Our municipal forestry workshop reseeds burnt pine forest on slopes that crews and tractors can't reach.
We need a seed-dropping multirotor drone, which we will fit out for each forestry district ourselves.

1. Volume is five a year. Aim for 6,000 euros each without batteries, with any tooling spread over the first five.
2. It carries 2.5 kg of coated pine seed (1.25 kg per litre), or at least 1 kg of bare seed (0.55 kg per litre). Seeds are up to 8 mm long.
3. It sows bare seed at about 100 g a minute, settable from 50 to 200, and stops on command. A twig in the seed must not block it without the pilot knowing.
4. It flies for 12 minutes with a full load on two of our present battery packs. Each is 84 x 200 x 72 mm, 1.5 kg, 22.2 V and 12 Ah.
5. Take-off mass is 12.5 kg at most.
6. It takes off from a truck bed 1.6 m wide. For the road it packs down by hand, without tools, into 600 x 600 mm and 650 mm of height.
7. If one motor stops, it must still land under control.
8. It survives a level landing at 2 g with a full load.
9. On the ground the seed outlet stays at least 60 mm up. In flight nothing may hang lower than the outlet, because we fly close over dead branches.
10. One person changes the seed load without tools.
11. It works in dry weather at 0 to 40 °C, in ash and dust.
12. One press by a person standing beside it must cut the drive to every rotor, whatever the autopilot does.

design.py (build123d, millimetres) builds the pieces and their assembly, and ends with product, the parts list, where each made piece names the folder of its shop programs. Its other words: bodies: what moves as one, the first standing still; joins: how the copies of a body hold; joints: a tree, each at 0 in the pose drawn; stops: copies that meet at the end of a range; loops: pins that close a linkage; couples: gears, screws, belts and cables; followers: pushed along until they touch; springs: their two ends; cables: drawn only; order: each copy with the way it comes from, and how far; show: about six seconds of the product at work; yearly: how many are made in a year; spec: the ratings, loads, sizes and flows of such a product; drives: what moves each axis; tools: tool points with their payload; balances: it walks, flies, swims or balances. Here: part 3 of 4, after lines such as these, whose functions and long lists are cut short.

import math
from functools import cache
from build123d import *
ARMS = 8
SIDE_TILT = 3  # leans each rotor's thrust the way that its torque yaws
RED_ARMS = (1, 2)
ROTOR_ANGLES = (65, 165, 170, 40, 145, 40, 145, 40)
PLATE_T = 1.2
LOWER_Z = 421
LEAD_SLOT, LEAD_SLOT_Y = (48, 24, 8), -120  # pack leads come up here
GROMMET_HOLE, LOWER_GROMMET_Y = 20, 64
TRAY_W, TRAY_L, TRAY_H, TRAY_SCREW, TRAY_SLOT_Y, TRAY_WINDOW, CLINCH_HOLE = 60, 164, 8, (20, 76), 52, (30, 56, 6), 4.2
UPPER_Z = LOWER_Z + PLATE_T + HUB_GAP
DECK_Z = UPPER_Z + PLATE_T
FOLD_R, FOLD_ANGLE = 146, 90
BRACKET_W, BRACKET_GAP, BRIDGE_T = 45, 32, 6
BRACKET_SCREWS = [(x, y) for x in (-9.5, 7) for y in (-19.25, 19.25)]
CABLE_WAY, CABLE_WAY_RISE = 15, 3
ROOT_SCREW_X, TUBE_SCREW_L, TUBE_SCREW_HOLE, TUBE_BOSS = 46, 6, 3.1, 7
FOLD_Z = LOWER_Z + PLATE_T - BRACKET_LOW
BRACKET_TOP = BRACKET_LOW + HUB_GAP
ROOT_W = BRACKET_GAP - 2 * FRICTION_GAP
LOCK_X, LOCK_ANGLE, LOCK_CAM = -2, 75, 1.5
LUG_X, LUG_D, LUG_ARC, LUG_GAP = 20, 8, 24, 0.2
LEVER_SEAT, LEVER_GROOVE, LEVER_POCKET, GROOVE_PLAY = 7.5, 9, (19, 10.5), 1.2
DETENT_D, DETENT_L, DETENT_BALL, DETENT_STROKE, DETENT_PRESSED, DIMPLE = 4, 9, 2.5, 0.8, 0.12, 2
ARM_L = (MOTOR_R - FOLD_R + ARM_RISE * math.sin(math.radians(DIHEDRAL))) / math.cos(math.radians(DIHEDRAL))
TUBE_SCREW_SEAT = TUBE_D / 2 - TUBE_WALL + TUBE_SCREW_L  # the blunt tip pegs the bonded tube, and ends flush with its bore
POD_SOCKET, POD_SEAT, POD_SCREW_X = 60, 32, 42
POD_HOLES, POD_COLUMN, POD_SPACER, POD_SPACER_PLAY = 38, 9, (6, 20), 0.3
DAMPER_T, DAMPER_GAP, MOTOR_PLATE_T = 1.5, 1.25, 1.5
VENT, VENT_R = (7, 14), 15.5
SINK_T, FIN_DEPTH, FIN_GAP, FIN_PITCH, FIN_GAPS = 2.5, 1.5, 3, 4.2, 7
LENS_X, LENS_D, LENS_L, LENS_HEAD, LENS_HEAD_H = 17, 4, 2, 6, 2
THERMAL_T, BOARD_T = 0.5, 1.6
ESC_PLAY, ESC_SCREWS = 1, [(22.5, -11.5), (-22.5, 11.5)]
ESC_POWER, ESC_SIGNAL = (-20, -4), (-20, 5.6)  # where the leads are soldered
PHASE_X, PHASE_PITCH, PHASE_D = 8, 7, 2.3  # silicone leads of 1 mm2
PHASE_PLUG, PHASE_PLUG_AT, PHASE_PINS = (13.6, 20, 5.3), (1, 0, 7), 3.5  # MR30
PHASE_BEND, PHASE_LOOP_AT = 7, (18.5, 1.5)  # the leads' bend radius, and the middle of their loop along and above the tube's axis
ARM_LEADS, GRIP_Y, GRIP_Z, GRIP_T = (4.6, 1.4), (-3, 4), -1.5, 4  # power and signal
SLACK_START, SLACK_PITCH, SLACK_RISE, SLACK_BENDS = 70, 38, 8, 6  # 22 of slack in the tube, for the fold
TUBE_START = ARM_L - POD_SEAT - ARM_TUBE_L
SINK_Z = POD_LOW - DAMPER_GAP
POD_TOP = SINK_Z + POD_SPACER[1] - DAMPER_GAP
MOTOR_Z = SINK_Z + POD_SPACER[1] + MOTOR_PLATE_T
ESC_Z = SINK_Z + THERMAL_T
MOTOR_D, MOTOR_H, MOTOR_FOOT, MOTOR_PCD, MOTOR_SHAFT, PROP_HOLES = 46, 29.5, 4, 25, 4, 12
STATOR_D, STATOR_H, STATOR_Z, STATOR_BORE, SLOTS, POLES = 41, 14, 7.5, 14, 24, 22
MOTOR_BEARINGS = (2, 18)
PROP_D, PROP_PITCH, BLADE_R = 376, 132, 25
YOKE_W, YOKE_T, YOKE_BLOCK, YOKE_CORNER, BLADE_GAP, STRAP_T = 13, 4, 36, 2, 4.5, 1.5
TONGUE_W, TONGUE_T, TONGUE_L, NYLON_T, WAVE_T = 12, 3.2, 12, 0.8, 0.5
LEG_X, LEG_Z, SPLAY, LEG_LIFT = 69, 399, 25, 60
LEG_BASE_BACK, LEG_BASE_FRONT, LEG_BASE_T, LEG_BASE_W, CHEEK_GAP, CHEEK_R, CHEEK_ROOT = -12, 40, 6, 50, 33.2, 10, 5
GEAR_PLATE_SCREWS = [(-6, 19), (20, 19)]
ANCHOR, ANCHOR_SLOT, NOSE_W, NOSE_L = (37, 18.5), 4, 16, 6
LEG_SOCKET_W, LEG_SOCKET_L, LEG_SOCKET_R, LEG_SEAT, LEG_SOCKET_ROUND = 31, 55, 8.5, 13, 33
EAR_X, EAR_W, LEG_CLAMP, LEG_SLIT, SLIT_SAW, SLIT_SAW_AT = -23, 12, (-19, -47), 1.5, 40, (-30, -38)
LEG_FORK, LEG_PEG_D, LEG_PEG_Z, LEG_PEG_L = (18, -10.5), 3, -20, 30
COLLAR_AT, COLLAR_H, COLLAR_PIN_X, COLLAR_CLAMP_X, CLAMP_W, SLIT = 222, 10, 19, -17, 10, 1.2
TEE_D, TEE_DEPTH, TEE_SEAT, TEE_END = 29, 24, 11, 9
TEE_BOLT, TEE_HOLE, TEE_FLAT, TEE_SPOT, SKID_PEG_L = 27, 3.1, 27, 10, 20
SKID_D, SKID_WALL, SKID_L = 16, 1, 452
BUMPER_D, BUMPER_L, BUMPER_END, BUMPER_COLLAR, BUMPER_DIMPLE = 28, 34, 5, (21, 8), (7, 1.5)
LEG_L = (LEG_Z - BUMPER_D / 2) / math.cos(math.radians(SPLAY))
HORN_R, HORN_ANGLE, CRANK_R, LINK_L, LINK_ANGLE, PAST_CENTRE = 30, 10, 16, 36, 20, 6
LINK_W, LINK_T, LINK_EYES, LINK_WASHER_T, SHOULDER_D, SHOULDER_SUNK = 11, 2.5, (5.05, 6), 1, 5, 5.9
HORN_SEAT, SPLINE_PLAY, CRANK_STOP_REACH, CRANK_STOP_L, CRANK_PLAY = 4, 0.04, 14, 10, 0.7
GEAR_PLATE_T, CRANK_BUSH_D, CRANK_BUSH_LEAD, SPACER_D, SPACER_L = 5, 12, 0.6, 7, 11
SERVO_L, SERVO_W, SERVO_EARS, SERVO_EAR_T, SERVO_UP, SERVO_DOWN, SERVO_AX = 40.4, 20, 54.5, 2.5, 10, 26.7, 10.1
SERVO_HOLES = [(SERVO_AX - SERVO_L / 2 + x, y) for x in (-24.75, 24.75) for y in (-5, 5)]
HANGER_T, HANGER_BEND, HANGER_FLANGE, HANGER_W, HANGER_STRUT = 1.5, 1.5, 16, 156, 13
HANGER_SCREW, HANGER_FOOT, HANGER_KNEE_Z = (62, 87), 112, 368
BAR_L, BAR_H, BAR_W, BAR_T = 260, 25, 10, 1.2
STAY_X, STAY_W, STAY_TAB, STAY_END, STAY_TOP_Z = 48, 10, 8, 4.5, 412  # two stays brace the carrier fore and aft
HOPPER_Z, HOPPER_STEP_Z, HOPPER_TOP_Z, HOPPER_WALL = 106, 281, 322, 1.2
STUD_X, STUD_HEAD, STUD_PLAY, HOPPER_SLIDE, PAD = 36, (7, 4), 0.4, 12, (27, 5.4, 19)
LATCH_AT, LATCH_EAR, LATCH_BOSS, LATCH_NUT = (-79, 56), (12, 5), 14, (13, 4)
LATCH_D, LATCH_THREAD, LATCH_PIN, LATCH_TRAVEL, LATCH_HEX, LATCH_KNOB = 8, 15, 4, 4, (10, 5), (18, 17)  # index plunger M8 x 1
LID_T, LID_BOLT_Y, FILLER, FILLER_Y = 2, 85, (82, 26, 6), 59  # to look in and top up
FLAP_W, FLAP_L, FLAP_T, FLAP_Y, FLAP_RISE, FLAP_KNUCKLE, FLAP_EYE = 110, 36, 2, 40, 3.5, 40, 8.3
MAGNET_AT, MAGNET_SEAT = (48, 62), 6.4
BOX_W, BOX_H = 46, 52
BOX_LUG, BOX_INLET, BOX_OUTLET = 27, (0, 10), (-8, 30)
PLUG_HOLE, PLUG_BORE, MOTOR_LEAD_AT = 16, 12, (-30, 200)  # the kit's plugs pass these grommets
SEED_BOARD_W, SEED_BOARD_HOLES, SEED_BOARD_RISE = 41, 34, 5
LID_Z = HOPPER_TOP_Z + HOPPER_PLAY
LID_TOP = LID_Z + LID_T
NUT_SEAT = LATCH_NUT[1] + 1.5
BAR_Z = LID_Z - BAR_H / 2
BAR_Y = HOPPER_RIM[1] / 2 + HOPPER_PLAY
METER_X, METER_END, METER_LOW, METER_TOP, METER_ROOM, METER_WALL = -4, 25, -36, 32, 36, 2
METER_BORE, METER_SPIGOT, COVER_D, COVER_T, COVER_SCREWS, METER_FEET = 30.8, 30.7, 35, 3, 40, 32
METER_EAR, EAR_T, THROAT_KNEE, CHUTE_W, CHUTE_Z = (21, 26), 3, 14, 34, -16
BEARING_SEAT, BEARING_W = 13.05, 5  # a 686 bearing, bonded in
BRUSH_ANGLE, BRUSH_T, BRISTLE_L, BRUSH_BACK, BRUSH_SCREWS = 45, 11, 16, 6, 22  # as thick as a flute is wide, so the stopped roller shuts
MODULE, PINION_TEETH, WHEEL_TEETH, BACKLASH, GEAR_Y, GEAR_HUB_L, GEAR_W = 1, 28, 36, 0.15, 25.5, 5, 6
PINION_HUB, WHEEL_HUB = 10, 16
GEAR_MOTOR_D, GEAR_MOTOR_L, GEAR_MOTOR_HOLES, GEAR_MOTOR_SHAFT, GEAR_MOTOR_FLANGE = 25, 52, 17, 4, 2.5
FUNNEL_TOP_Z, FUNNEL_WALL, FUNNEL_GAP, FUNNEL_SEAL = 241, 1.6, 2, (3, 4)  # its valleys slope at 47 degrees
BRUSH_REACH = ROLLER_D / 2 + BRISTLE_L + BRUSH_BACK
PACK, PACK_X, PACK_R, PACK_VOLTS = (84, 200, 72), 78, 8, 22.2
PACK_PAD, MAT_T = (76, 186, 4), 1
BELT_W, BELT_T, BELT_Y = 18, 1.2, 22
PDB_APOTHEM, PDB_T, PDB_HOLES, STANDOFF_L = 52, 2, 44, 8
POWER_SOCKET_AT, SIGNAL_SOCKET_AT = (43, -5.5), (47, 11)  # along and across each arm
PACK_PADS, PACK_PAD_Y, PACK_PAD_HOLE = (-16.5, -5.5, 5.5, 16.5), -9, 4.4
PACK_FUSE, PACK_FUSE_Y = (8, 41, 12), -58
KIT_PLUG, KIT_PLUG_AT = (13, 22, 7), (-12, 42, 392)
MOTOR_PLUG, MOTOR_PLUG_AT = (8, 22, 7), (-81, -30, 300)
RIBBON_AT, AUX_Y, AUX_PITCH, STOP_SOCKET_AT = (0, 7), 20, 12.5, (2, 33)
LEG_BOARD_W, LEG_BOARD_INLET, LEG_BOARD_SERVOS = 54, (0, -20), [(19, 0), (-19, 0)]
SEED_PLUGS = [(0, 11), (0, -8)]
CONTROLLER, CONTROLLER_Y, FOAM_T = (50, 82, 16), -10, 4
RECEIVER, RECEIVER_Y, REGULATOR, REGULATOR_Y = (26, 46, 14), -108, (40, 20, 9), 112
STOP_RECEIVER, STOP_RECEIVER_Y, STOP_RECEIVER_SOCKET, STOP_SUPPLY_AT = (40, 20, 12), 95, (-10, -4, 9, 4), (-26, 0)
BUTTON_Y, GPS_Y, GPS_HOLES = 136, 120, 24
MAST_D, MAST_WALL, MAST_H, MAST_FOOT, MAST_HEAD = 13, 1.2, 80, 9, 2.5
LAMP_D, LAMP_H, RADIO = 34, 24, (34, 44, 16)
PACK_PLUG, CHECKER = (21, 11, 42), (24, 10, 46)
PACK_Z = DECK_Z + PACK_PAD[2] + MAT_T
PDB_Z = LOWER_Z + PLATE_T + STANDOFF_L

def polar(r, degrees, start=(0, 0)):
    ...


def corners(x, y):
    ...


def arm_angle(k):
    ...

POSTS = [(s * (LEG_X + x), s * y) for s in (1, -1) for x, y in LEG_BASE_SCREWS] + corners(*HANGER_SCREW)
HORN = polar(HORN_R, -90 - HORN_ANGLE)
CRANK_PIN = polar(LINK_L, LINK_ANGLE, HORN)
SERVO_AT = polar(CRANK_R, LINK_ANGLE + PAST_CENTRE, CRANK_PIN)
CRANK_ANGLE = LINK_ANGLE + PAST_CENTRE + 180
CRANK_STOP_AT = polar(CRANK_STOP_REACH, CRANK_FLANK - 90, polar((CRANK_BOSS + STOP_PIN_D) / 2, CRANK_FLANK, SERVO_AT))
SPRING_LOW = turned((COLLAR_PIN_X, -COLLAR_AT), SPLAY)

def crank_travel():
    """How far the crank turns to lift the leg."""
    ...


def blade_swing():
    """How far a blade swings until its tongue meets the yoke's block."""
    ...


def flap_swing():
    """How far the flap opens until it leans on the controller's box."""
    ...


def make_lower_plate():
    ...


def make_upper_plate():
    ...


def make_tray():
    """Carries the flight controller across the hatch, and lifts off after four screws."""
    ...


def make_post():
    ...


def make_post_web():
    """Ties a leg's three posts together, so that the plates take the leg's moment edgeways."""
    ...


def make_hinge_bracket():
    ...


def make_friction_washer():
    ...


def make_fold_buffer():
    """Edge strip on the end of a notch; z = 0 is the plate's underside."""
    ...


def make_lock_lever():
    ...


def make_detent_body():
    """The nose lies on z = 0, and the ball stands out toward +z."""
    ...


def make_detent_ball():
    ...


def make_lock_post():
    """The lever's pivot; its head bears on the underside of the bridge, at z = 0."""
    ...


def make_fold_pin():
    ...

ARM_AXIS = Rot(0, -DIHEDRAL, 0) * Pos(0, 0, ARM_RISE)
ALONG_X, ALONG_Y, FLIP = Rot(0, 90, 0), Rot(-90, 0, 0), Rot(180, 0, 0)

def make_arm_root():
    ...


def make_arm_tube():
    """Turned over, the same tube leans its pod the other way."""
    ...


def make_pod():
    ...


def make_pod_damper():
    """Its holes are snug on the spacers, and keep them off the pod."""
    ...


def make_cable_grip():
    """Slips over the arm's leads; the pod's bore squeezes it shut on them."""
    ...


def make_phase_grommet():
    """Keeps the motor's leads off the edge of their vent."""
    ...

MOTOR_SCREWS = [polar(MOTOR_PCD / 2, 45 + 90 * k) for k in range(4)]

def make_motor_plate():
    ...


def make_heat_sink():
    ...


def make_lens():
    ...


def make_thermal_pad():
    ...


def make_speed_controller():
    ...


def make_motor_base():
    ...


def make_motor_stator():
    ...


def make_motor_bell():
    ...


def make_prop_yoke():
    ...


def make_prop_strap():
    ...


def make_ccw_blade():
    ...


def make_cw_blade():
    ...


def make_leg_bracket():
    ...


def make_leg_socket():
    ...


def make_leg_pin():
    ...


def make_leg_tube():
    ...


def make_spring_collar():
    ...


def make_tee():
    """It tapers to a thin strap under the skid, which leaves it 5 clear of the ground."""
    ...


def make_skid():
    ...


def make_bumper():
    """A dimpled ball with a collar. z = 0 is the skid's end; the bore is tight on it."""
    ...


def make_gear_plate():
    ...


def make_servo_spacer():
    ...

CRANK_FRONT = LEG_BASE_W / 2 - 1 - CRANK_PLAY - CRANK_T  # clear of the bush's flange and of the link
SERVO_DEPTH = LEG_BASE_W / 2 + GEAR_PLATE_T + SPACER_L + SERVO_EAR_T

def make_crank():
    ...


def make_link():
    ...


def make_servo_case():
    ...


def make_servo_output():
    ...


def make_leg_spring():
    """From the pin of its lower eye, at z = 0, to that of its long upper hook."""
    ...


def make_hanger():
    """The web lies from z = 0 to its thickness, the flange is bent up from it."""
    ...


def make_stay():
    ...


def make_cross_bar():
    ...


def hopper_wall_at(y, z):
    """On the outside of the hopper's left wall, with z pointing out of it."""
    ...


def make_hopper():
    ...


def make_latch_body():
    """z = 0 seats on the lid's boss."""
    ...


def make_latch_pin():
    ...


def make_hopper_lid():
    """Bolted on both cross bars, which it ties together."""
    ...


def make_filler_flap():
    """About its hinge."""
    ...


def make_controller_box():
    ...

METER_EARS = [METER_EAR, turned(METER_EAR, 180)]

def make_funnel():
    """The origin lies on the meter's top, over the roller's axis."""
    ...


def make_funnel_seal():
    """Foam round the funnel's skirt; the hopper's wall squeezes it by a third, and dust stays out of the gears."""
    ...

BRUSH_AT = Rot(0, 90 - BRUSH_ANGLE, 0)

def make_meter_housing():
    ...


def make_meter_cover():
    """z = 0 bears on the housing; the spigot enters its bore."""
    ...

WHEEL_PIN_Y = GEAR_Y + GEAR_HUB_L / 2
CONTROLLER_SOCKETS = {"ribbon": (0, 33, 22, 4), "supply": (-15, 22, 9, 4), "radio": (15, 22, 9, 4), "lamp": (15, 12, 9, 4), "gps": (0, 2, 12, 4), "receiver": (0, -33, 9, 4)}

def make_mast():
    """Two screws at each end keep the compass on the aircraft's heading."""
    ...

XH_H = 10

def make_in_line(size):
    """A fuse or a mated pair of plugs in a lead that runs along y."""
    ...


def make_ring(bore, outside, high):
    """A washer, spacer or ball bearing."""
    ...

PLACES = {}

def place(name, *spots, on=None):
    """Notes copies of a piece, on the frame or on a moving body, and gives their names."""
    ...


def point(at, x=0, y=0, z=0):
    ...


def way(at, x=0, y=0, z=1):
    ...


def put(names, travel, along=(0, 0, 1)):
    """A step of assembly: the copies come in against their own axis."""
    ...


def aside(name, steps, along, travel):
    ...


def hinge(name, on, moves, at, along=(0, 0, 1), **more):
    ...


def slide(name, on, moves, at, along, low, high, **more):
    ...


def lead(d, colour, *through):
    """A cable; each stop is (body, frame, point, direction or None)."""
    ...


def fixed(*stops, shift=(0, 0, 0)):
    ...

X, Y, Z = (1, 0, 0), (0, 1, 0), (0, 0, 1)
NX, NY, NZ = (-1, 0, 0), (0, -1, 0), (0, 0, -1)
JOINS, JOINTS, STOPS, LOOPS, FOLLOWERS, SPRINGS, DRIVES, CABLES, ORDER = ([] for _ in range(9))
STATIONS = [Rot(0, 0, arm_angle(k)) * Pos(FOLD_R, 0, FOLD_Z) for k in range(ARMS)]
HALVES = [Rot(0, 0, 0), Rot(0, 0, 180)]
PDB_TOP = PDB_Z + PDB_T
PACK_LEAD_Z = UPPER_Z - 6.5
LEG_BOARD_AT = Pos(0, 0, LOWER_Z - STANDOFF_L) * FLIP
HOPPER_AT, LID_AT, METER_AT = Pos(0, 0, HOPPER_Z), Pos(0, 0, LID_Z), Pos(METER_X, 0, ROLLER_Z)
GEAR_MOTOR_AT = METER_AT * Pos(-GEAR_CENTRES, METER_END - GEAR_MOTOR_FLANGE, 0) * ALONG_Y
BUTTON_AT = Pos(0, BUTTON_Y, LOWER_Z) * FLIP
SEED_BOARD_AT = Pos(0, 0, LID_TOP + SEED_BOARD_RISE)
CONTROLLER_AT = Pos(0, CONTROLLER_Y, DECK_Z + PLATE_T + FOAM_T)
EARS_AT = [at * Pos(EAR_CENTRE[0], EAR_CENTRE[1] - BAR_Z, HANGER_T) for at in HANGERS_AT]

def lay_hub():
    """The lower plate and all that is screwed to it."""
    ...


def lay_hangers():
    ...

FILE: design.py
def lay_boards():
    """The power board above the lower plate and the leg board below it share four standoffs."""
    holes = corners(PDB_HOLES / 2, PDB_HOLES / 2)
    ORDER.append(put(place("Standoff", *[Pos(x, y, LOWER_Z + PLATE_T) for x, y in holes]), 10))
    ORDER.append(put(place("Board spacer", *[Pos(x, y, LOWER_Z) * FLIP for x, y in holes]), 10))
    board = place("Leg board", LEG_BOARD_AT)
    plugs = place("Four-way plug", LEG_BOARD_AT * Pos(*LEG_BOARD_INLET, BOARD_T))  # the packs' voltage comes on four ways, so its lead and a servo's can't be swapped
    plugs += place("Three-way plug", *[LEG_BOARD_AT * Pos(x, y, BOARD_T) * Rot(0, 0, 90) for x, y in LEG_BOARD_SERVOS])
    JOINS.extend([plug, board[0], "solder"] for plug in plugs)  # on every board only the socket is soldered, and its plug pulls out
    ORDER.extend(aside("leg board", [{"put": board}, put(plugs, 12)], list(NZ), 40))
    ORDER.append(put(place("Leg board screw", *[Pos(x, y, LOWER_Z - STANDOFF_L - BOARD_T) * FLIP for x, y in holes]), 16))
    board = place("Power board", Pos(0, 0, PDB_Z))
    plugs = place("Power plug", *[Rot(0, 0, arm_angle(k)) * Pos(*POWER_SOCKET_AT, PDB_TOP) for k in range(ARMS)])
    plugs += place("Three-way plug", *[Rot(0, 0, arm_angle(k)) * Pos(*SIGNAL_SOCKET_AT, PDB_TOP) * Rot(0, 0, 90) for k in range(ARMS)])
    plugs += place("Three-way plug", *[Pos(s * AUX_PITCH, AUX_Y, PDB_TOP) for s in (-1, 1)]) + place("Four-way plug", Pos(0, AUX_Y, PDB_TOP))
    plugs += place("Ribbon plug", Pos(*RIBBON_AT, PDB_TOP)) + place("Two-way plug", Pos(*STOP_SOCKET_AT, PDB_TOP))
    plugs += place("Four-way plug", Pos(*STOP_SUPPLY_AT, PDB_TOP) * Rot(0, 0, 90))  # the stop receiver's; one way is empty, so an arm's signal lead can't be put here
    JOINS.extend([plug, board[0], "solder"] for plug in plugs)
    ORDER.extend(aside("power board", [{"put": board}, put(plugs, 12)], list(Z), 40))
    ORDER.append(put(place("Power board screw", *[Pos(x, y, PDB_TOP) for x, y in holes]), 10))
    ORDER.append(put(place("Pack fuse", *[Pos(x, PACK_FUSE_Y, PACK_LEAD_Z) for x in PACK_PADS[1:3]]), 20))  # each lies in a red lead, which carries it
    ORDER.append(put(place("Regulator", Pos(0, REGULATOR_Y, LOWER_Z + PLATE_T)), 40))
    JOINS.append(["Regulator-1", "Lower plate-1", "glue"])  # double-sided tape


def pod_at(k):
    return STATIONS[k] * ARM_AXIS * Pos(ARM_L, 0, 0) * Rot(SIDE_TILT if k % 2 else -SIDE_TILT, 0, 0)


def rotor_at(k):
    return pod_at(k) * Pos(0, 0, MOTOR_Z) * Rot(0, 0, ROTOR_ANGLES[k])


def lay_arm(k):
    n, at, pod = k + 1, STATIONS[k], pod_at(k)
    arm, rotor, axis, motor = f"arm {n}", f"rotor {n}", STATIONS[k] * ARM_AXIS, pod_at(k) * Pos(0, 0, MOTOR_Z)
    colour = "Red" if k in RED_ARMS else "Black"
    root, shell = place(f"{colour} root", at, on=arm), place(f"{colour} pod", pod, on=arm)
    tube = place("Arm tube", axis * Pos(TUBE_START, 0, 0) * Rot(0 if k % 2 else 180, 0, 0), on=arm)
    guide = place("Arm grommet", axis * Pos(TUBE_START - 4.2, 0, CABLE_WAY_RISE) * ALONG_X, on=arm)
    grip = place("Cable grip", pod * Pos(0.5 - POD_SEAT, 0, 0) * ALONG_X, on=arm)
    brakes = place("Friction washer", *[at * Pos(0, s * ROOT_W / 2, 0) * Rot(-90 * s, 0, 0) for s in (-1, 1)], on=arm)
    steps = [{"put": root}, *[put([b], 5) for b in brakes], put(guide, 45), put(tube, 45, X), put(shell, 35, X), put(grip, 10)]
    for spot in [axis * Pos(ROOT_SCREW_X, s * TUBE_SCREW_SEAT, 0) * Rot(-90 * s, 0, 0) for s in (-1, 1)] + [pod * Pos(-POD_SCREW_X, TUBE_SCREW_SEAT, 0) * ALONG_Y]:
        steps.append(put(place("Tube screw", spot, on=arm), 10))

    # The controller goes in first: its pads then lie open from above, and the motor is plugged in last.
    columns, below = corners(POD_HOLES / 2, POD_HOLES / 2), pod * Pos(0, 0, SINK_Z - SINK_T)
    sink, lens = place("Heat sink", below, on=arm), place("Lens", below * Pos(LENS_X, 0, 0), on=arm)
    inner = [{"put": sink}, put(lens, 6, NZ), put(place("Thermal pad", pod * Pos(0, 0, SINK_Z), on=arm), 5), put(place("Speed controller", pod * Pos(0, 0, ESC_Z), on=arm), 5)]
    inner.append(put(place("Controller screw", *[pod * Pos(x, y, ESC_Z + BOARD_T) for x, y in ESC_SCREWS], on=arm), 10))
    inner.append(put(place("Pod spacer", *[pod * Pos(x, y, SINK_Z) for x, y in columns], on=arm), 10))
    inner.append(put(place("Pod screw", *[below * Pos(x, y, 0) * FLIP for x, y in columns], on=arm), 12))
    inner.append(put(place("Pod damper", pod * Pos(0, 0, SINK_Z), on=arm), 25))
    steps += aside(f"controller {n}", inner, way(pod, *NZ), 30)
    plug = pod * Pos(*PHASE_PLUG_AT)
    steps += [put(place("Phase plug", plug * Rot(0, 0, 90), on=arm), 15), put(place("Pod damper", pod * Pos(0, 0, POD_TOP), on=arm), 10)]
    unit = place("Motor base", motor, on=arm) + place("Motor stator", motor, on=arm) + place("Motor bearing", *[motor * Pos(0, 0, z) for z in MOTOR_BEARINGS], on=arm) + place("Motor bell", rotor_at(k), on=rotor)
    screws = place("Motor screw", *[motor * Pos(x, y, -MOTOR_PLATE_T) * FLIP for x, y in MOTOR_SCREWS], on=arm)
    plate, grommet = (place(name, motor * Pos(x, 0, -MOTOR_PLATE_T), on=arm) for name, x in [("Motor plate", 0), ("Phase grommet", -VENT_R)])
    steps += aside(f"motor {n}", [{"put": plate}, put(grommet, 5), put(unit, 10), put(screws, 10)], way(pod), 15)
    steps.append(put(place("Pod screw", *[motor * Pos(x, y, 0) for x, y in columns], on=arm), 12))
    ORDER.extend(aside(arm, steps, way(at, *X), 40))
    ORDER.append(put(place("Fold pin", at * Pos(0, BRACKET_W / 2, 0) * ALONG_Y), 50))
    ORDER.append(put(place("Fold pin clip", at * Pos(0, -BRACKET_W / 2 - 0.22, 0) * Rot(90, 0, 180)), 12, NX))
    JOINS.extend([[tube[0], root[0], "glue"], [guide[0], root[0], "glue"], [shell[0], tube[0], "glue"], [grip[0], shell[0], "press"], [grommet[0], plate[0], "glue"], [lens[0], sink[0], "glue"], *[[b, root[0], "glue"] for b in brakes]])

    stowed = {f"lock {n}": LOCK_ANGLE, rotor: 90 - ROTOR_ANGLES[k], f"blade {n}a": 90, f"blade {n}b": -90}
    JOINTS.append(hinge(f"fold {n}", "frame", arm, at, Y, range=[0, FOLD_ANGLE], after=stowed, holds_by=[f"Lock lever-{n}", root[0]]))
    JOINTS.append(hinge(rotor, arm, rotor, motor))
    STOPS.extend([{"joint": f"fold {n}", "at": 0, "between": [root[0], f"Hinge bracket-{n}"]}, {"joint": f"fold {n}", "at": FOLD_ANGLE, "between": [root[0], f"Fold buffer-{n}"]}])
    DRIVES.append({"joint": rotor, "by": [unit[1], unit[-1]], "rated": 0.3, "peak": 0.5, "speed": 8900 * 6, "brake": False})

    socket_x, socket_y, top = POWER_SOCKET_AT[0] + 24 - FOLD_R, POWER_SOCKET_AT[1], PDB_TOP - FOLD_Z
    board = ESC_Z + BOARD_T

    def through_arm(y_root, y):
        """From the root's grommet, in which the leads slide, to the pod's grip."""
        slack = [(arm, axis, (TUBE_START + SLACK_START + j * SLACK_PITCH, y, SLACK_RISE * (-1) ** j), X) for j in range(SLACK_BENDS)]
        return [(arm, axis, (TUBE_START - 3, y_root, CABLE_WAY_RISE), X), (arm, axis, (TUBE_START + SLACK_START - SLACK_PITCH, y, -2), X), *slack,
                (arm, pod, (-POD_SOCKET - 10, y, 0), X), (arm, pod, (-POD_SEAT, y, GRIP_Z), X), (arm, pod, (GRIP_T - POD_SEAT + 0.5, y, GRIP_Z), X)]

    CABLES.append(lead(ARM_LEADS[0], "black", ("frame", at, (socket_x, socket_y, top + 4), X), ("frame", at, (-48, -9, 11), X), *through_arm(-2.5, GRIP_Y[0]), (arm, pod, (*ESC_POWER, board + 2.3), (1, 0, -0.9))))
    CABLES.append(lead(ARM_LEADS[1], "brown", ("frame", at, (SIGNAL_SOCKET_AT[0] - FOLD_R, SIGNAL_SOCKET_AT[1], top + XH_H), Z), ("frame", at, (SIGNAL_SOCKET_AT[0] - FOLD_R + 7, SIGNAL_SOCKET_AT[1], top + XH_H + 7), X),
                       ("frame", at, (-48, 9, 14), X), *through_arm(3, GRIP_Y[1]), (arm, pod, (*ESC_SIGNAL, board), NZ)))
    def phase_bend(centre, angle, y):
        """A stop on a bend that turns from +x toward +z about its centre."""
        (x, z), (u, w) = polar(PHASE_BEND, angle, centre), polar(1, angle + 90)
        return arm, pod, (x, y, z), (u, 0, w)

    end = PHASE_PLUG[1] / 2
    vent_bend = (PHASE_PLUG_AT[0] - end, PHASE_PLUG_AT[2] + PHASE_BEND)
    for s in (-1, 0, 1):  # the controller's leads loop up to the plug, so that the motor lifts 40 off the pod before it is parted
        y = s * PHASE_PINS
        loop = [phase_bend(PHASE_LOOP_AT, angle, y) for angle in range(-90, 91, 45)]
        CABLES.append(lead(PHASE_D, "black", (arm, pod, (PHASE_X, s * PHASE_PITCH, board + PHASE_D / 2), (1, -0.6 * s, 0.3)), *loop, (arm, plug, (end, y, 0), NX)))
        down = [phase_bend(vent_bend, angle, y) for angle in range(180, 271, 45)]
        CABLES.append(lead(PHASE_D, "black", (arm, motor, (vent_bend[0] - PHASE_BEND, y, STATOR_Z - 2), NZ), *down))
    return root[0]


def lay_upper_plate(roots):
    plate, nuts = place("Upper plate", Pos(0, 0, UPPER_Z)), place("Clinch nut", *[Pos(x, y, UPPER_Z) * FLIP for x, y in corners(*TRAY_SCREW)])
    JOINS.extend([nut, plate[0], "press"] for nut in nuts)
    foot, head = Pos(0, GPS_Y, DECK_Z), Pos(0, GPS_Y, DECK_Z + MAST_H)
    mast = [{"put": place("Mast", foot)}, put(place("Satellite receiver", head), 10), put(place("Puck screw", *[head * Pos(0, s * GPS_HOLES / 2, -MAST_HEAD) * FLIP for s in (-1, 1)]), 10)]
    steps = [{"put": plate}, put(nuts, 6), *aside("mast", mast, list(Z), 10), put(place("Tapping screw", *[foot * Pos(s * GPS_HOLES / 2, 0, -PLATE_T) * FLIP for s in (-1, 1)]), 14)]
    ORDER.extend(aside("upper plate", steps, list(Z), 110))
    ORDER.append(put(place("Plate screw", *[at * Pos(x, y, BRACKET_TOP + PLATE_T) for at in STATIONS for x, y in BRACKET_SCREWS], *[Pos(x, y, DECK_Z) for x, y in POSTS]), 12))
    for k, root in enumerate(roots):
        lock, detent, at = f"lock {k + 1}", f"detent {k + 1}", STATIONS[k] * Pos(LOCK_X, 0, BRACKET_TOP + PLATE_T)
        lever, washer = place("Lock lever", at, on=lock), place("Lock washer", at * Pos(0, 0, LEVER_SEAT))
        top, nose = at * Pos(0, 0, LEVER_SEAT + WAVE_T), at * Pos(LUG_X - LOCK_X, 0, LEVER_GROOVE) * FLIP
        plunger = place("Detent body", nose, on=lock) + place("Detent ball", nose * Pos(0, 0, -DETENT_PRESSED), on=detent)
        ORDER.extend([put(lever, 20), put(washer, 15), put(place("Lock cap", top), 15), put(place("Lock screw", top * Pos(0, 0, 0.8)), 20), put(plunger, 15, NZ)])
        JOINTS.append(hinge(lock, "frame", lock, at, range=[0, LOCK_ANGLE], holds_by=[plunger[1], root]))
        JOINTS.append(slide(detent, lock, detent, nose, NZ, -DETENT_PRESSED, DETENT_STROKE - DETENT_PRESSED))
        FOLLOWERS.append({"joint": detent, "between": [plunger[1], root], "toward": -1})
        STOPS.extend([{"joint": lock, "at": 0, "between": [lever[0], root]}, {"joint": lock, "at": LOCK_ANGLE, "between": [lever[0], f"Stop pin-{k + 1}"]}])


def lay_propeller(k):
    rotor, at, hand = f"rotor {k + 1}", rotor_at(k) * Pos(0, 0, MOTOR_H), "CCW" if k % 2 else "CW"
    pivots = [at * half * Pos(BLADE_R, 0, YOKE_T) for half in HALVES]
    yoke = place("Prop yoke", at, on=rotor)
    blades = [place(f"{hand} blade", p * Pos(0, 0, NYLON_T + TONGUE_T / 2), on=f"blade {k + 1}{end}")[0] for p, end in zip(pivots, "ab")]
    waves = place("Blade wave washer", *[p * Pos(0, 0, NYLON_T + TONGUE_T) for p in pivots], on=rotor)
    steps = [{"put": yoke}, put(place("Blade washer", *pivots, on=rotor), 10), put(blades, 15), put(waves, 10), put(place("Prop strap", at * Pos(0, 0, YOKE_T + BLADE_GAP), on=rotor), 10), put(place("Blade screw", *pivots, on=rotor), 16)]
    ORDER.extend(aside(f"propeller {k + 1}", steps, way(at), 15))
    ORDER.append(put(place("Prop screw", *[at * Pos(s * PROP_HOLES / 2, 0, YOKE_T + BLADE_GAP + STRAP_T) for s in (-1, 1)], on=rotor), 20))
    swing = round(blade_swing(), 1)
    for pivot, blade, wave, end in zip(pivots, blades, waves, "ab"):
        name = f"blade {k + 1}{end}"
        JOINTS.append(hinge(name, rotor, name, pivot, range=[-swing, swing], holds_by=[wave, blade]))
        STOPS.extend({"joint": name, "at": s * swing, "between": [blade, yoke[0]]} for s in (-1, 1))

def lay_leg(k):
    s, side = (1, "right") if k == 0 else (-1, "left")
    leg, crank, link = f"{side} leg", f"{side} crank", f"{side} link"
    pivot = HALVES[k] * Pos(LEG_X, 0, LEG_Z)
    at = pivot * Rot(0, -SPLAY, 0)
    foot, ring = at * Pos(0, 0, -LEG_L), at * Pos(0, 0, -COLLAR_AT)

    def rear(spot, depth, facing=1, angle=0):
        """Both drives lie behind their legs; facing 1 turns a piece's z to the rear."""
        c, v = polar(1, angle)
        return Plane((s * (LEG_X + spot[0]), -depth, LEG_Z + spot[1]), x_dir=(s * c, 0, v), z_dir=(0, -facing, 0)).location

    socket, tube = place("Leg socket", at, on=leg), place("Leg tube", foot * Pos(0, 0, TEE_SEAT), on=leg)
    collar, tee, skid = place("Spring collar", ring, on=leg), place("Tee", foot, on=leg), place("Skid", foot, on=leg)
    bushes = place("Leg bush", *[at * Pos(0, e * LEG_SOCKET_W / 2, 0) * Rot(-90 * e, 0, 0) for e in (-1, 1)], on=leg)
    bumpers = place("Bumper", *[foot * Pos(0, e * SKID_L / 2, 0) * Rot(-90 * e, 0, 0) for e in (-1, 1)], on=leg)
    pegs = place("Leg peg", at * Pos(0, -LEG_PEG_L / 2, LEG_PEG_Z) * ALONG_Y, on=leg) + place("Skid peg", foot * Pos(-SKID_PEG_L / 2, 0, 0) * ALONG_X, on=leg)
    steps = [{"put": socket}, *[put([b], 10) for b in bushes], put(tube, 50, NZ), put(pegs[:1], 35), put(place("Socket screw", at * Pos(LEG_CLAMP[0], EAR_W / 2, LEG_CLAMP[1]) * ALONG_Y, on=leg), 25), put(collar, 210, NZ)]
    steps.append(put(place("Clamp nut", ring * Pos(COLLAR_CLAMP_X, -CLAMP_W / 2, 0) * Rot(90, 0, 0), on=leg), 14))
    steps.append(put(place("Clamp screw", ring * Pos(COLLAR_CLAMP_X, CLAMP_W / 2, 0) * ALONG_Y, on=leg), 22))
    steps += [put(tee, 30, NZ), put(skid, SKID_L / 2 + 20, Y), put(pegs[1:], 25), *[put([b], BUMPER_L) for b in bumpers]]
    bolt = foot * Pos(0, 0, TEE_BOLT) * ALONG_X
    steps += [put(place("Tee bolt", bolt * Pos(0, 0, TEE_FLAT / 2), on=leg), 40), put(place("Lock nut", bolt * FLIP * Pos(0, 0, TEE_FLAT / 2), on=leg), 12)]
    ORDER.extend(aside(leg, steps, way(at, *NZ), 40))
    face = LEG_SOCKET_W / 2
    ORDER.append(put(place("Leg pin", rear((0, 0), -LEG_BASE_W / 2, -1)), 60))
    ORDER.append(put(place("Link washer", rear(HORN, face), on=leg), 10))
    rod = place("Link", rear(HORN, face + LINK_WASHER_T, 1, LINK_ANGLE), on=link)
    ORDER.extend([put(rod, 10), put(place("Link screw", rear(HORN, face - SHOULDER_SUNK), on=leg), 25)])

    cheek, servo = LEG_BASE_W / 2, rear(SERVO_AT, SERVO_DEPTH, -1)
    plate, bush = place("Gear plate", rear((0, 0), cheek + GEAR_PLATE_T / 2, s)), place("Crank bush", rear(SERVO_AT, cheek, -1))
    lever = place("Crank", rear(SERVO_AT, CRANK_FRONT, 1, CRANK_ANGLE), on=crank)
    stop = place("Crank stop", rear(CRANK_STOP_AT, cheek + GEAR_PLATE_T, -1))
    unit = place("Servo case", servo) + place("Servo output", rear(SERVO_AT, SERVO_DEPTH, -1, CRANK_ANGLE), on=crank)
    steps = [{"put": plate}, put(bush, 10), put(stop, 12), put(lever, 15, NZ), put(place("Servo spacer", *[servo * Pos(x, y, SERVO_EAR_T) for x, y in SERVO_HOLES]), 15, NZ), put(unit, 20, NZ)]
    ears = [servo * Pos(x, y, 0) * FLIP for x, y in SERVO_HOLES]
    steps += [put(place("Servo washer", *ears), 30), put(place("Servo screw", *[ear * Pos(0, 0, 0.5) for ear in ears]), 45), put(place("Horn screw", rear(SERVO_AT, CRANK_FRONT + HORN_SEAT, -1), on=crank), 15)]
    ORDER.extend([{"group": f"{side} drive", "steps": steps}, {"put": [f"@{side} drive"], "path": [[0, -10, 0], [0, 0, -70]]}])
    ORDER.append(put(place("Gear plate screw", *[rear(p, cheek + GEAR_PLATE_T) for p in GEAR_PLATE_SCREWS]), 14))
    ORDER.append(put(place("Leg pin clip", rear((0, 0), cheek + GEAR_PLATE_T + 0.22, 1, 0)), 12, NX))

    slant = math.degrees(math.atan2(ANCHOR[0] - SPRING_LOW[0], ANCHOR[1] - SPRING_LOW[1]))
    spring = place("Leg spring", pivot * Pos(SPRING_LOW[0], 0, SPRING_LOW[1]) * Rot(0, slant, 0))
    anchor, eye = place("Anchor pin", pivot * Pos(ANCHOR[0], -NOSE_W / 2, ANCHOR[1]) * ALONG_Y), place("Collar pin", ring * Pos(COLLAR_PIN_X, -CLAMP_W / 2, 0) * ALONG_Y, on=leg)
    ORDER.extend([{"put": spring, "from": [s, 0, -0.3], "travel": 30}, {"put": anchor + eye, "from": list(Y), "travel": 18}])

    JOINS.extend([[socket[0], tube[0], "clamp"], [collar[0], tube[0], "clamp"], [bush[0], plate[0], "press"], [stop[0], plate[0], "press"], [pegs[0], socket[0], "press"], [pegs[1], tee[0], "press"],
                  [anchor[0], f"Leg bracket-{k + 1}", "press"], [eye[0], collar[0], "press"], *[[b, socket[0], "press"] for b in bushes], *[[b, skid[0], "press"] for b in bumpers]])
    JOINTS.append(hinge(crank, "frame", crank, rear(SERVO_AT, cheek, -s), range=[0, round(crank_travel())]))  # at 0 the aircraft's weight holds it on its stop, without power
    JOINTS.append(hinge(link, crank, link, rear(CRANK_PIN, face + LINK_WASHER_T, -s)))
    JOINTS.append(hinge(leg, "frame", leg, pivot, NY))
    LOOPS.append({"between": [link, leg], "at": point(rear(HORN, face + LINK_WASHER_T)), "axis": list(Y)})
    STOPS.append({"joint": crank, "at": 0, "between": [lever[0], stop[0]]})
    SPRINGS.append({"copy": spring[0], "from": ["frame", point(pivot, ANCHOR[0], 0, ANCHOR[1])], "to": [leg, point(ring, COLLAR_PIN_X)]})
    DRIVES.append({"joint": crank, "by": unit, "rated": 1.0, "peak": 3.2, "speed": 400, "brake": False})

    x, y, z = point(servo, SERVO_AX, 0, 4 - SERVO_DOWN)
    plug = (s * LEG_BOARD_SERVOS[0][0], 0, LOWER_Z - STANDOFF_L - BOARD_T - XH_H)
    run = [(x, y, z, (s, 0, 0)), (x + s * 8, y, z + 9, Z), (x, y + 3, z + 18, (-s, 0, 0)), (s * 60, -45, z + 14), (s * 36, -14, plug[2] - 9), (plug[0] + s * 6, -3, plug[2] - 8), (*plug, Z)]
    CABLES.extend(lead(1.3, colour, *fixed(*run, shift=(0, 2 * e, 0))) for e, colour in zip((-1, 0, 1), ("brown", "red", "orange")))


def lay_carrier():
    """Cross bars, lid and controller, which stay on the aircraft. Gives a stud and the lock's pin."""
    bars = [half * Pos(0, BAR_Y, LID_Z) * ALONG_Y for half in HALVES]
    hinge_at, lock_at = Pos(0, FLAP_Y, LID_TOP + FLAP_RISE), LID_AT * Pos(*LATCH_AT, LATCH_THREAD)
    lid, flap, board = place("Hopper lid", LID_AT), place("Filler flap", hinge_at, on="flap"), place("Seed board", SEED_BOARD_AT)
    below = place("Magnet", *[Pos(s * MAGNET_AT[0], MAGNET_AT[1], LID_TOP - 3) for s in (-1, 1)])
    above = place("Magnet", *[Pos(s * MAGNET_AT[0], MAGNET_AT[1], LID_TOP) for s in (-1, 1)], on="flap")
    hinge_pins = place("Flap pin", *[hinge_at * half * Pos(FLAP_KNUCKLE / 2 + FLAP_EYE - 16, 0, 0) * ALONG_X for half in HALVES])
    plugs = place("Four-way plug", SEED_BOARD_AT * Pos(*SEED_PLUGS[0], BOARD_T)) + place("Two-way plug", SEED_BOARD_AT * Pos(*SEED_PLUGS[1], BOARD_T))
    plunger = place("Latch body", lock_at) + place("Latch pin", lock_at, on="latch")
    steps = [{"put": lid}, put(below, 6), *aside("flap", [{"put": flap}, put(above, 6, NZ)], list(Z), 12), *[put([p], 18) for p in hinge_pins]]
    steps += [put(place("Latch nut", LID_AT * Pos(*LATCH_AT, NUT_SEAT) * FLIP), 10), put(plunger, 25)]
    steps += [*aside("seed board", [{"put": board}, put(plugs, 12)], list(Z), 10), put(place("Seed board screw", *[SEED_BOARD_AT * Pos(x, y, BOARD_T) for x, y in corners(SEED_BOARD_HOLES / 2, SEED_BOARD_HOLES / 2)]), 10)]
    grommets = place("Kit grommet", Pos(*BOX_INLET, LID_TOP + BOX_H), Pos(-BOX_W / 2, BOX_OUTLET[0], LID_TOP + BOX_OUTLET[1]) * Rot(0, -90, 0))
    steps += [put(place("Controller box", Pos(0, 0, LID_TOP)), 30), *[put([g], 8) for g in grommets], put(place("Tapping screw", *[Pos(s * BOX_LUG, 0, LID_TOP + 2.5) for s in (-1, 1)]), 14)]
    for k, bar in enumerate(bars):
        seats = [bar * Pos(s * STUD_X, BAR_H / 2, 0) for s in (-1, 1)]
        channel, studs = place("Cross bar", bar), place("Stud", *[seat * FLIP for seat in seats])
        steps += aside(f"bar {k + 1}", [{"put": channel}, put(studs, 12), put(place("Stud nut", *[seat * Pos(0, 0, BAR_T) for seat in seats]), 10)], list(NZ), 15)
    steps.append(put(place("Stay", *[Pos(s * STAY_X, -LID_BOLT_Y, LID_TOP) * Rot(0, 0, 90) for s in (-1, 1)]), 10))
    steps.append(put(place("Lid bolt", *[Pos(x, y, LID_TOP + (HANGER_T if y < 0 else 0)) for x, y in corners(STAY_X, LID_BOLT_Y)]), 14))
    for s in (-1, 1):
        steps.append({"put": place("Lock nut", *[Pos(x, s * LID_BOLT_Y, LID_Z - BAR_T) * FLIP for x in (-STAY_X, STAY_X)]), "path": [[0, 0, -8], [0, s * 15, 0]]})
    ORDER.extend(aside("carrier", steps, list(NZ), 100))
    for bar in bars:
        ORDER.append(put(place("Bar bolt", *[bar * Pos(s * HANGER_FOOT, BAR_H / 2, BAR_T) for s in (-1, 1)]), 14))
        ORDER.append(put(place("Lock nut", *[bar * Pos(s * HANGER_FOOT, BAR_H / 2, -HANGER_T) * FLIP for s in (-1, 1)]), 10))
    tops = [Pos(s * STAY_X, BAR_Y, STAY_TOP_Z) * ALONG_Y for s in (-1, 1)]
    ORDER.extend([put(place("Bar bolt", *tops), 14), put(place("Lock nut", *[at * Pos(0, 0, -2 * HANGER_T) * FLIP for at in tops]), 10)])
    ORDER.append(put(place("Kit plug", Pos(*KIT_PLUG_AT)), 20, NX))

    JOINS.extend([*[[m, lid[0], "glue"] for m in below], *[[m, flap[0], "glue"] for m in above], *[[p, lid[0], "press"] for p in hinge_pins], *[[p, board[0], "solder"] for p in plugs]])
    JOINTS.append(hinge("flap", "frame", "flap", hinge_at, X, range=[0, round(flap_swing(), 1)], holds_by=[below[0], above[0]]))  # both pairs of magnets hold it shut; open, it leans on the box
    JOINTS.append(slide("latch", "frame", "latch", lock_at, Z, 0, LATCH_TRAVEL, holds_by=plunger))  # the plunger's own spring keeps its pin out
    STOPS.extend([{"joint": "flap", "at": 0, "between": [flap[0], lid[0]]}, {"joint": "flap", "at": round(flap_swing(), 1), "between": [flap[0], "Controller box-1"]}])
    return studs[0], plunger[1]


def lay_hopper(stud, lock_pin):
    along, motor, room, on = METER_AT * ALONG_Y, GEAR_MOTOR_AT, METER_ROOM / 2, "hopper"
    hopper, housing, cover = place("Hopper", HOPPER_AT, on=on), place("Meter housing", METER_AT, on=on), place("Meter cover", along * Pos(0, 0, -METER_END), on=on)
    bearings = place("Roller bearing", along * Pos(0, 0, room), along * Pos(0, 0, -room - BEARING_W), on=on)
    shaft, roller = place("Roller shaft", along, on="roller"), place("Roller", along, on="roller")
    wheel = place("Roller gear", along * Pos(0, 0, GEAR_Y), on="roller")
    pins = place("Roller pin", along * ALONG_X * Pos(0, 0, -8), on="roller") + place("Gear pin", along * Pos(0, 0, WHEEL_PIN_Y) * ALONG_X * Pos(0, 0, -WHEEL_HUB / 2), on="roller")
    in_mesh = Rot(0, 0, 180 + 180 / PINION_TEETH)
    gear = motor * Pos(0, 0, GEAR_Y - METER_END + GEAR_MOTOR_FLANGE) * in_mesh
    unit = place("Gear motor", motor, on=on) + place("Gear motor shaft", motor * in_mesh, on="pinion")
    funnel, seal = place("Funnel", METER_AT * Pos(0, 0, METER_TOP), on=on), place("Funnel seal", Pos(0, 0, FUNNEL_TOP_Z - FUNNEL_SEAL[1]), on=on)
    meter = [{"put": housing}, {"put": place("Brush", METER_AT * BRUSH_AT, on=on), "path": [point(BRUSH_AT, z=-12), [0, 0, 50]]}]
    meter.append(put(place("Brush screw", *[METER_AT * BRUSH_AT * Pos(0, s * BRUSH_SCREWS / 2, BRUSH_REACH + METER_WALL) for s in (-1, 1)], on=on), 10))
    meter += [put(bearings[:1], 50, NZ), *aside("roller", [{"put": shaft}, put(roller, 45, NZ), put(pins[:1], 25)], list(NY), 65)]
    meter += [*aside("meter cover", [{"put": cover}, put(bearings[1:], 10)], list(NY), 15), put(place("Cover screw", *[along * Pos(0, s * COVER_SCREWS / 2, -METER_END - COVER_T) * FLIP for s in (-1, 1)], on=on), 14)]
    meter += [put(wheel, 15), put(pins[1:], 16, NZ), put(funnel, 10), put(seal, 10)]
    meter.append(put(place("Tapping screw", *[METER_AT * Pos(x, y, METER_TOP - EAR_T) * FLIP for x, y in METER_EARS], on=on), 12))
    meter += [put(unit, 15, NZ), put(place("Gear motor screw", *[motor * Pos(0, s * GEAR_MOTOR_HOLES / 2, GEAR_MOTOR_FLANGE) for s in (-1, 1)], on=on), 10), put(place("Motor pinion", gear, on="pinion"), 12)]
    meter.append(put(place("Set screw", gear * Pos(0, 0, GEAR_HUB_L / 2) * ALONG_X * Pos(0, 0, 4.5), on="pinion"), 6))

    wall = HOPPER_AT * hopper_wall_at(*MOTOR_LEAD_AT)
    steps = [{"put": hopper}, put(place("Kit grommet", wall, on=on), 8), put(place("Spout", HOPPER_AT * Pos(0, 0, HOPPER_WALL), on=on), 250), *aside("meter", meter, list(Z), 220)]
    steps.append(put(place("Tapping screw", *[HOPPER_AT * Pos(x, y, 0) * FLIP for x, y in corners(METER_FEET / 2, METER_FEET / 2)], on=on), 14))
    ORDER.extend([{"group": "hopper", "steps": steps}, {"put": ["@hopper"], "path": [[HOPPER_SLIDE, 0, 0], [0, 0, -40], [0, 200, 0]], "aside": {lock_pin: [0, 0, LATCH_TRAVEL]}}])
    plug = Pos(*MOTOR_PLUG_AT) * Rot(90, 0, 0)
    ORDER.append(put(place("Motor plug", plug), 15, NX))

    JOINS.extend([[bearings[0], housing[0], "glue"], [bearings[1], cover[0], "glue"], [pins[0], roller[0], "press"], [pins[1], wheel[0], "press"], [seal[0], funnel[0], "glue"]])
    JOINTS.append(slide("hopper", "frame", on, Pos(0, 0, BAR_Z), X, 0, HOPPER_SLIDE, after={"latch": LATCH_TRAVEL}, holds_by=[lock_pin, hopper[0]]))  # at its end the slots open, and the hopper is lowered off
    JOINTS.extend([hinge("seed motor", on, "pinion", motor, NZ), hinge("seed roller", on, "roller", along)])
    STOPS.extend({"joint": "hopper", "at": at, "between": [hopper[0], stud]} for at in (0, HOPPER_SLIDE))
    DRIVES.append({"joint": "seed motor", "by": unit, "rated": 0.45, "peak": 1.0, "speed": 77 * 6, "brake": False})

    socket_z, (side_y, side_z), end = LID_TOP + SEED_BOARD_RISE + BOARD_T + XH_H, (BOX_OUTLET[0], LID_TOP + BOX_OUTLET[1]), MOTOR_PLUG[1] / 2
    for e, colour in ((-1, "orange"), (1, "brown")):  # parted, the motor's plug passes the grommet, and the meter lifts out
        upper = fixed((-BOX_W / 2, side_y, side_z, NX), (-STAY_X, side_y - 2, LID_TOP + 15), (-76, -24, LID_TOP + 6), shift=(0, e, 0))  # under the stay
        CABLES.append(lead(1.5, colour, *fixed((*SEED_PLUGS[1], socket_z, Z), shift=(1.25 * e, 0, 0)), *upper, ("frame", plug, (0, end, e), NY)))
        lower = [(on, wall, (10, e, 10), NX), (on, wall, (0, e, 0), NZ), (on, wall, (-14, e - 8, -14), NX), (on, motor, (0, 3 * e - 12, -GEAR_MOTOR_L - 16), Y), (on, motor, (0, 3 * e, -GEAR_MOTOR_L - 2), Z)]
        CABLES.append(lead(1.5, colour, ("frame", plug, (0, -end, e), NY), *lower))


PACK_PLUGS_AT = [Pos(8, -176, 454) * Rot(0, 48, 0), Pos(-54, -200, 446) * Rot(0, 0, 67.5)]
CHECKER_AT = Plane((26, -145.5, DECK_Z + CHECKER[1] / 2), x_dir=NY, z_dir=X).location  # flat on the upper plate, with its face up
BALANCE_PLUG_AT = Pos(-138, -130, 512) * Rot(0, 0, 40) * Rot(0, -100, 0)


def lay_deck():
    """Avionics and packs on the upper plate."""
    floor = DECK_Z + PLATE_T
    steps = [{"put": place("Tray", Pos(0, 0, DECK_Z))}, put(place("Edge strip", Pos(0, TRAY_SLOT_Y, DECK_Z)), 10), put(place("Controller pad", Pos(0, CONTROLLER_Y, floor)), 10), put(place("Flight controller", CONTROLLER_AT), 20)]
    ORDER.extend([*aside("tray", steps, list(Z), 30), put(place("Tray screw", *[Pos(x, y, floor) for x, y in corners(*TRAY_SCREW)]), 10), put(place("Receiver", Pos(0, RECEIVER_Y, DECK_Z)), 20)])
    ORDER.extend([put(place("Stop receiver", Pos(0, STOP_RECEIVER_Y, DECK_Z)), 20), put(place("Cell checker", CHECKER_AT), 20, NY)])
    pads = place("Pack pad", *[half * Pos(PACK_X, 0, DECK_Z) for half in HALVES])
    mats = place("Pack mat", *[half * Pos(PACK_X, 0, PACK_Z - MAT_T) for half in HALVES])
    packs = [Pos(s * PACK_X, 0, PACK_Z) for s in (1, -1)]
    ORDER.extend([put(pads, 10), put(mats, 10)])
    for at in packs:
        ORDER.append(put(place("Pack", at) + place("Pack end", *[at * half * Pos(0, PACK[1] / 2 - 1.5, PACK[2] / 2) * ALONG_Y for half in HALVES]), 80))
    ORDER.append({"put": place("Pack strap", *[half * Pos(PACK_X, s * BELT_Y, PACK_Z) for half in HALVES for s in (-1, 1)]), "in_place": "wound"})
    ORDER.append({"put": place("Pack plug", *PACK_PLUGS_AT) + place("Balance plug", BALANCE_PLUG_AT), "from": list(NY), "travel": 20})  # these hang on their leads, and each pair of plugs parts
    JOINS.extend([f"Pack end-{k + 1}", f"Pack-{k // 2 + 1}", "glue"] for k in range(4))  # by the pack's maker
    JOINS.extend([f"Pack strap-{k + 1}", f"Pack-{k // 2 + 1}", "tie"] for k in range(4))  # threaded through the upper plate's slots, and closed by hook and loop
    JOINS.extend([[a, b, "glue"] for a, b in [("Controller pad-1", "Tray-1"), ("Flight controller-1", "Controller pad-1"), ("Receiver-1", "Upper plate-1"), ("Stop receiver-1", "Upper plate-1"), ("Cell checker-1", "Upper plate-1"), *[(pad, "Upper plate-1") for pad in pads], *zip(mats, pads)]])  # double-sided tape


def lay_hub_cables():
    pack_z, pack_y, high, slot = PACK_Z + PACK[2] / 2, 0.5 - PACK[1] / 2, PACK_LEAD_Z, LEAD_SLOT_Y
    for s, at, pads in zip((1, -1), PACK_PLUGS_AT, (PACK_PADS[2:], PACK_PADS[1::-1])):
        for e, colour, pad in zip((-1, 1), ("red", "black"), pads):
            bow = (58, -138 + 3 * e, 496 + 4 * e) if s > 0 else (-60 + 5 * e, -160 - 3 * e, 498 + 4 * e)
            CABLES.append(lead(5, colour, *fixed((s * PACK_X + 6 * e, pack_y, pack_z + 4 - 4 * e * s, NY), bow), ("frame", at, (5.5 * e, 0, 0), NZ)))
            dip = [(-38 + 3 * e, -160, 400 - 3 * e), (pad - 14, -132, 396)] if s > 0 else [(-44 + 3 * e, -178 - 3 * e, 384 + 3 * e), (pad - 8, -138, 392)]
            up = [("frame", at, (5.5 * e, 0, -PACK_PLUG[2]), NZ), *fixed(*dip, (pad, slot, LOWER_Z + 1, Z), (pad, PACK_FUSE_Y - PACK_FUSE[1] / 2, high, Y))]
            on = fixed((pad, PACK_FUSE_Y + PACK_FUSE[1] / 2, high, Y), (pad, PACK_PAD_Y - 18, high, Y), (pad, PACK_PAD_Y, PDB_TOP, NZ))
            CABLES.extend(lead(5, colour, *run) for run in ([up, on] if colour == "red" else [up + on]))
    for e, colour in zip((-1, 0, 1), ("red", "orange", "black")):
        CABLES.append(lead(1.3, colour, *fixed((PACK_X - 18, pack_y, pack_z - 10, NY), (42, -134 - e, 473), shift=(1.5 * e, 0, 0)), ("frame", CHECKER_AT, (2.5 * e, 0, 0), NZ)))
        CABLES.append(lead(1.3, colour, *fixed((-PACK_X - 18, pack_y, pack_z + 10, NY), (-114, -115, 512), shift=(0, 0, 1.5 * e)), ("frame", BALANCE_PLUG_AT, (2.5 * e, 0, 0), Z)))

    def socket(name):
        return "frame", CONTROLLER_AT, (*CONTROLLER_SOCKETS[name][:2], CONTROLLER[2] - 2), Z

    over, plug = DECK_Z + PLATE_T + FOAM_T + CONTROLLER[2] + 10, PDB_TOP + XH_H
    up, down = TRAY_SLOT_Y, LOWER_GROMMET_Y
    board_z = LOWER_Z - STANDOFF_L - BOARD_T - XH_H
    CABLES.append(lead(1.2, "grey", socket("ribbon"), *fixed((0, 33, over - 2, Y), (0, up - 6, DECK_Z + 4, NZ), (0, up - 6, UPPER_Z - 1, NZ), (0, up - 14, high + 4, NY), (0, RIBBON_AT[1] + 8, high + 4, NY), (*RIBBON_AT, plug, NZ))))
    CABLES.append(lead(2, "red", socket("supply"), *fixed((-12, 30, over, Y), (-12, up, DECK_Z + 4, NZ), (-12, up, UPPER_Z - 1, NZ), (-10, 80, 436), (-10, REGULATOR_Y - REGULATOR[1] / 2, LOWER_Z + 7, Y))))
    CABLES.append(lead(2, "red", *fixed((AUX_PITCH, AUX_Y, plug, Z), (AUX_PITCH, AUX_Y + 9, plug + 8, Y), (AUX_PITCH, 70, 440), (10, REGULATOR_Y - REGULATOR[1] / 2, LOWER_Z + 7, Y))))
    CABLES.append(lead(2.4, "red", *fixed((-AUX_PITCH, AUX_Y, plug, Z), (-AUX_PITCH, AUX_Y + 9, plug + 8, Y), (0, down - 4, LOWER_Z + 8, NZ), (0, down - 4, LOWER_Z - 6, NZ), (0, 36, board_z - 12, NY), (0, -LEG_BOARD_INLET[1], board_z, Z))))
    ends = [(KIT_PLUG_AT[0], KIT_PLUG_AT[1] + s * KIT_PLUG[1] / 2, KIT_PLUG_AT[2], NY) for s in (1, -1)]
    for e, colour in zip((-1.5, -0.5, 0.5, 1.5), ("orange", "red", "black", "yellow")):  # pulse, supply, ground and the jam signal
        pin, side = (2.5 * e, 0, 0), (0, 1.3 * e, 0)
        CABLES.append(lead(1.2, colour, *fixed((0, AUX_Y, plug, Z), (0, AUX_Y + 8, plug + 7, Y), shift=pin), *fixed((-4, down, LOWER_Z + 8, NZ), (-4, down, LOWER_Z - 6, NZ), shift=side), *fixed(ends[0], shift=pin)))
        CABLES.append(lead(1.2, colour, *fixed(ends[1], (*BOX_INLET, LID_TOP + BOX_H + 3, NZ), (*SEED_PLUGS[0], LID_TOP + SEED_BOARD_RISE + BOARD_T + XH_H, NZ), shift=pin)))
    for name, x, y, ear, run in [("radio", 4, 0, EARS_AT[1], [(30, 64, 408), (70, 66, 410), (92, 80, 412)]), ("lamp", 1, 4, EARS_AT[0], [(-25, 45, 402), (-38, -20, 404), (-70, -66, 408), (-92, -76, 412)])]:
        edge = RADIO[1] / 2 if name == "radio" else LAMP_D / 2
        CABLES.append(lead(2, "black", socket(name), *fixed((12, 30, over + y, Y), (x + 8, up + y, DECK_Z + 4, NZ), (x + 8, up + y, UPPER_Z - 3, NZ), (x, down + y, LOWER_Z + 6, NZ), (x, down + y, LOWER_Z - 4, NZ), *run), ("frame", ear, (0, edge, 5), NY)))
    for e, colour in ((-1, "black"), (1, "red")):
        x, y = STOP_SOCKET_AT
        CABLES.append(lead(1.3, colour, *fixed((x, y, plug, Z), (x + 16, y + 14, plug + 5), (20, 90, plug + 4, Y), (4, BUTTON_Y - 10, plug + 4), shift=(1.25 * e, 0, 0)), ("frame", BUTTON_AT, (2 * e, 0, -17), Z)))
    CABLES.append(lead(2.4, "black", socket("gps"), *fixed((0, 20, over + 12, Y), (0, 76, DECK_Z + MAST_H - 12), (0, GPS_Y - 25, DECK_Z + MAST_H + 4, Y))))
    CABLES.append(lead(1.3, "orange", socket("receiver"), *fixed((0, -58, over - 2, NY), (0, RECEIVER_Y + 16, DECK_Z + RECEIVER[2] - 2, NZ))))
    (x, y), (socket_x, socket_y) = STOP_SUPPLY_AT, STOP_RECEIVER_SOCKET[:2]
    CABLES.append(lead(2.4, "black", *fixed((socket_x, STOP_RECEIVER_Y + socket_y, DECK_Z + STOP_RECEIVER[2] - 2, Z), (socket_x, 78, DECK_Z + 22, NY), (-19, up - 2, DECK_Z + 4, NZ), (-19, up - 2, UPPER_Z - 1, NZ), (-19, 30, plug + 7, NY), (x, y + 9, plug + 8, NY), (x, y, plug, NZ))))


lay_hub()
lay_boards()
for side_number in range(2):
    lay_leg(side_number)
lay_hangers()
lay_upper_plate([lay_arm(k) for k in range(ARMS)])
lay_hopper(*lay_carrier())
lay_deck()
for arm_number in range(ARMS):
    lay_propeller(arm_number)
lay_hub_cables()


def copies(name, piece):
    return [at * piece for at in PLACES[name]]


if __name__ == "__main__":
    root, pod = make_arm_root(), make_pod()
    assembly = Compound(children=[
        *copies("Lower plate", make_lower_plate()),  # Lower plate
        *copies("Upper plate", make_upper_plate()),  # Upper plate
        *copies("Tray", make_tray()),  # Tray
        *copies("Mast", make_mast()),  # Mast
        *copies("Post", make_post()),  # Post
        *copies("Post web", make_post_web()),  # Post web
        *copies("Hinge bracket", make_hinge_bracket()),  # Hinge bracket
        *copies("Lock lever", make_lock_lever()),  # Lock lever
        *copies("Lock post", make_lock_post()),  # Lock post
        *copies("Fold pin", make_fold_pin()),  # Fold pin
        *copies("Friction washer", make_friction_washer()),  # Friction washer
        *copies("Fold buffer", make_fold_buffer()),  # Fold buffer
        *copies("Detent body", make_detent_body()),  # Detent body
        *copies("Detent ball", make_detent_ball()),  # Detent ball
        *copies("Black root", root),  # Black root
        *copies("Red root", root),  # Red root
        *copies("Arm tube", make_arm_tube()),  # Arm tube
        *copies("Black pod", pod),  # Black pod
        *copies("Red pod", pod),  # Red pod
        *copies("Pod damper", make_pod_damper()),  # Pod damper
        *copies("Cable grip", make_cable_grip()),  # Cable grip
        *copies("Phase grommet", make_phase_grommet()),  # Phase grommet
        *copies("Motor plate", make_motor_plate()),  # Motor plate
        *copies("Heat sink", make_heat_sink()),  # Heat sink
        *copies("Lens", make_lens()),  # Lens
        *copies("Thermal pad", make_thermal_pad()),  # Thermal pad
        *copies("Speed controller", make_speed_controller()),  # Speed controller
        *copies("Pod spacer", make_ring(3, *POD_SPACER)),  # Pod spacer
        *copies("Phase plug", make_in_line(PHASE_PLUG)),  # Phase plug
        *copies("Motor base", make_motor_base()),  # Motor base
        *copies("Motor stator", make_motor_stator()),  # Motor stator
        *copies("Motor bearing", make_ring(4, 9, 4)),  # Motor bearing
        *copies("Motor bell", make_motor_bell()),  # Motor bell
        *copies("Prop yoke", make_prop_yoke()),  # Prop yoke
        *copies("Prop strap", make_prop_strap()),  # Prop strap
        *copies("CW blade", make_cw_blade()),  # CW blade
        *copies("CCW blade", make_ccw_blade()),  # CCW blade
        *copies("Leg bracket", make_leg_bracket()),  # Leg bracket
        *copies("Leg socket", make_leg_socket()),  # Leg socket
        *copies("Leg pin", make_leg_pin()),  # Leg pin
        *copies("Leg tube", make_leg_tube()),  # Leg tube
        *copies("Spring collar", make_spring_collar()),  # Spring collar
        *copies("Tee", make_tee()),  # Tee
        *copies("Skid", make_skid()),  # Skid
        *copies("Bumper", make_bumper()),  # Bumper
        *copies("Gear plate", make_gear_plate()),  # Gear plate
        *copies("Servo spacer", make_servo_spacer()),  # Servo spacer
        *copies("Crank", make_crank()),  # Crank
        *copies("Link", make_link()),  # Link
        *copies("Servo case", make_servo_case()),  # Servo case
        *copies("Servo output", make_servo_output()),  # Servo output
        *copies("Leg spring", make_leg_spring()),  # Leg spring
        *copies("Hanger", make_hanger()),  # Hanger
        *copies("Cross bar", make_cross_bar()),  # Cross bar
        *copies("Stay", make_stay()),  # Stay
        *copies("Latch body", make_latch_body()),  # Latch body
        *copies("Latch pin", make_latch_pin()),  # Latch pin
        *copies("Hopper", make_hopper()),  # Hopper
        *copies("Hopper lid", make_hopper_lid()),  # Hopper lid
        *copies("Filler flap", make_filler_flap()),  # Filler flap
        *copies("Controller box", make_controller_box()),  # Controller box
        *copies("Funnel", make_funnel()),  # Funnel
        *copies("Funnel seal", make_funnel_seal()),  # Funnel seal
        *copies("Meter housing", make_meter_housing()),  # Meter housing
        *copies("Meter cover", make_meter_cover()),  # Meter cover
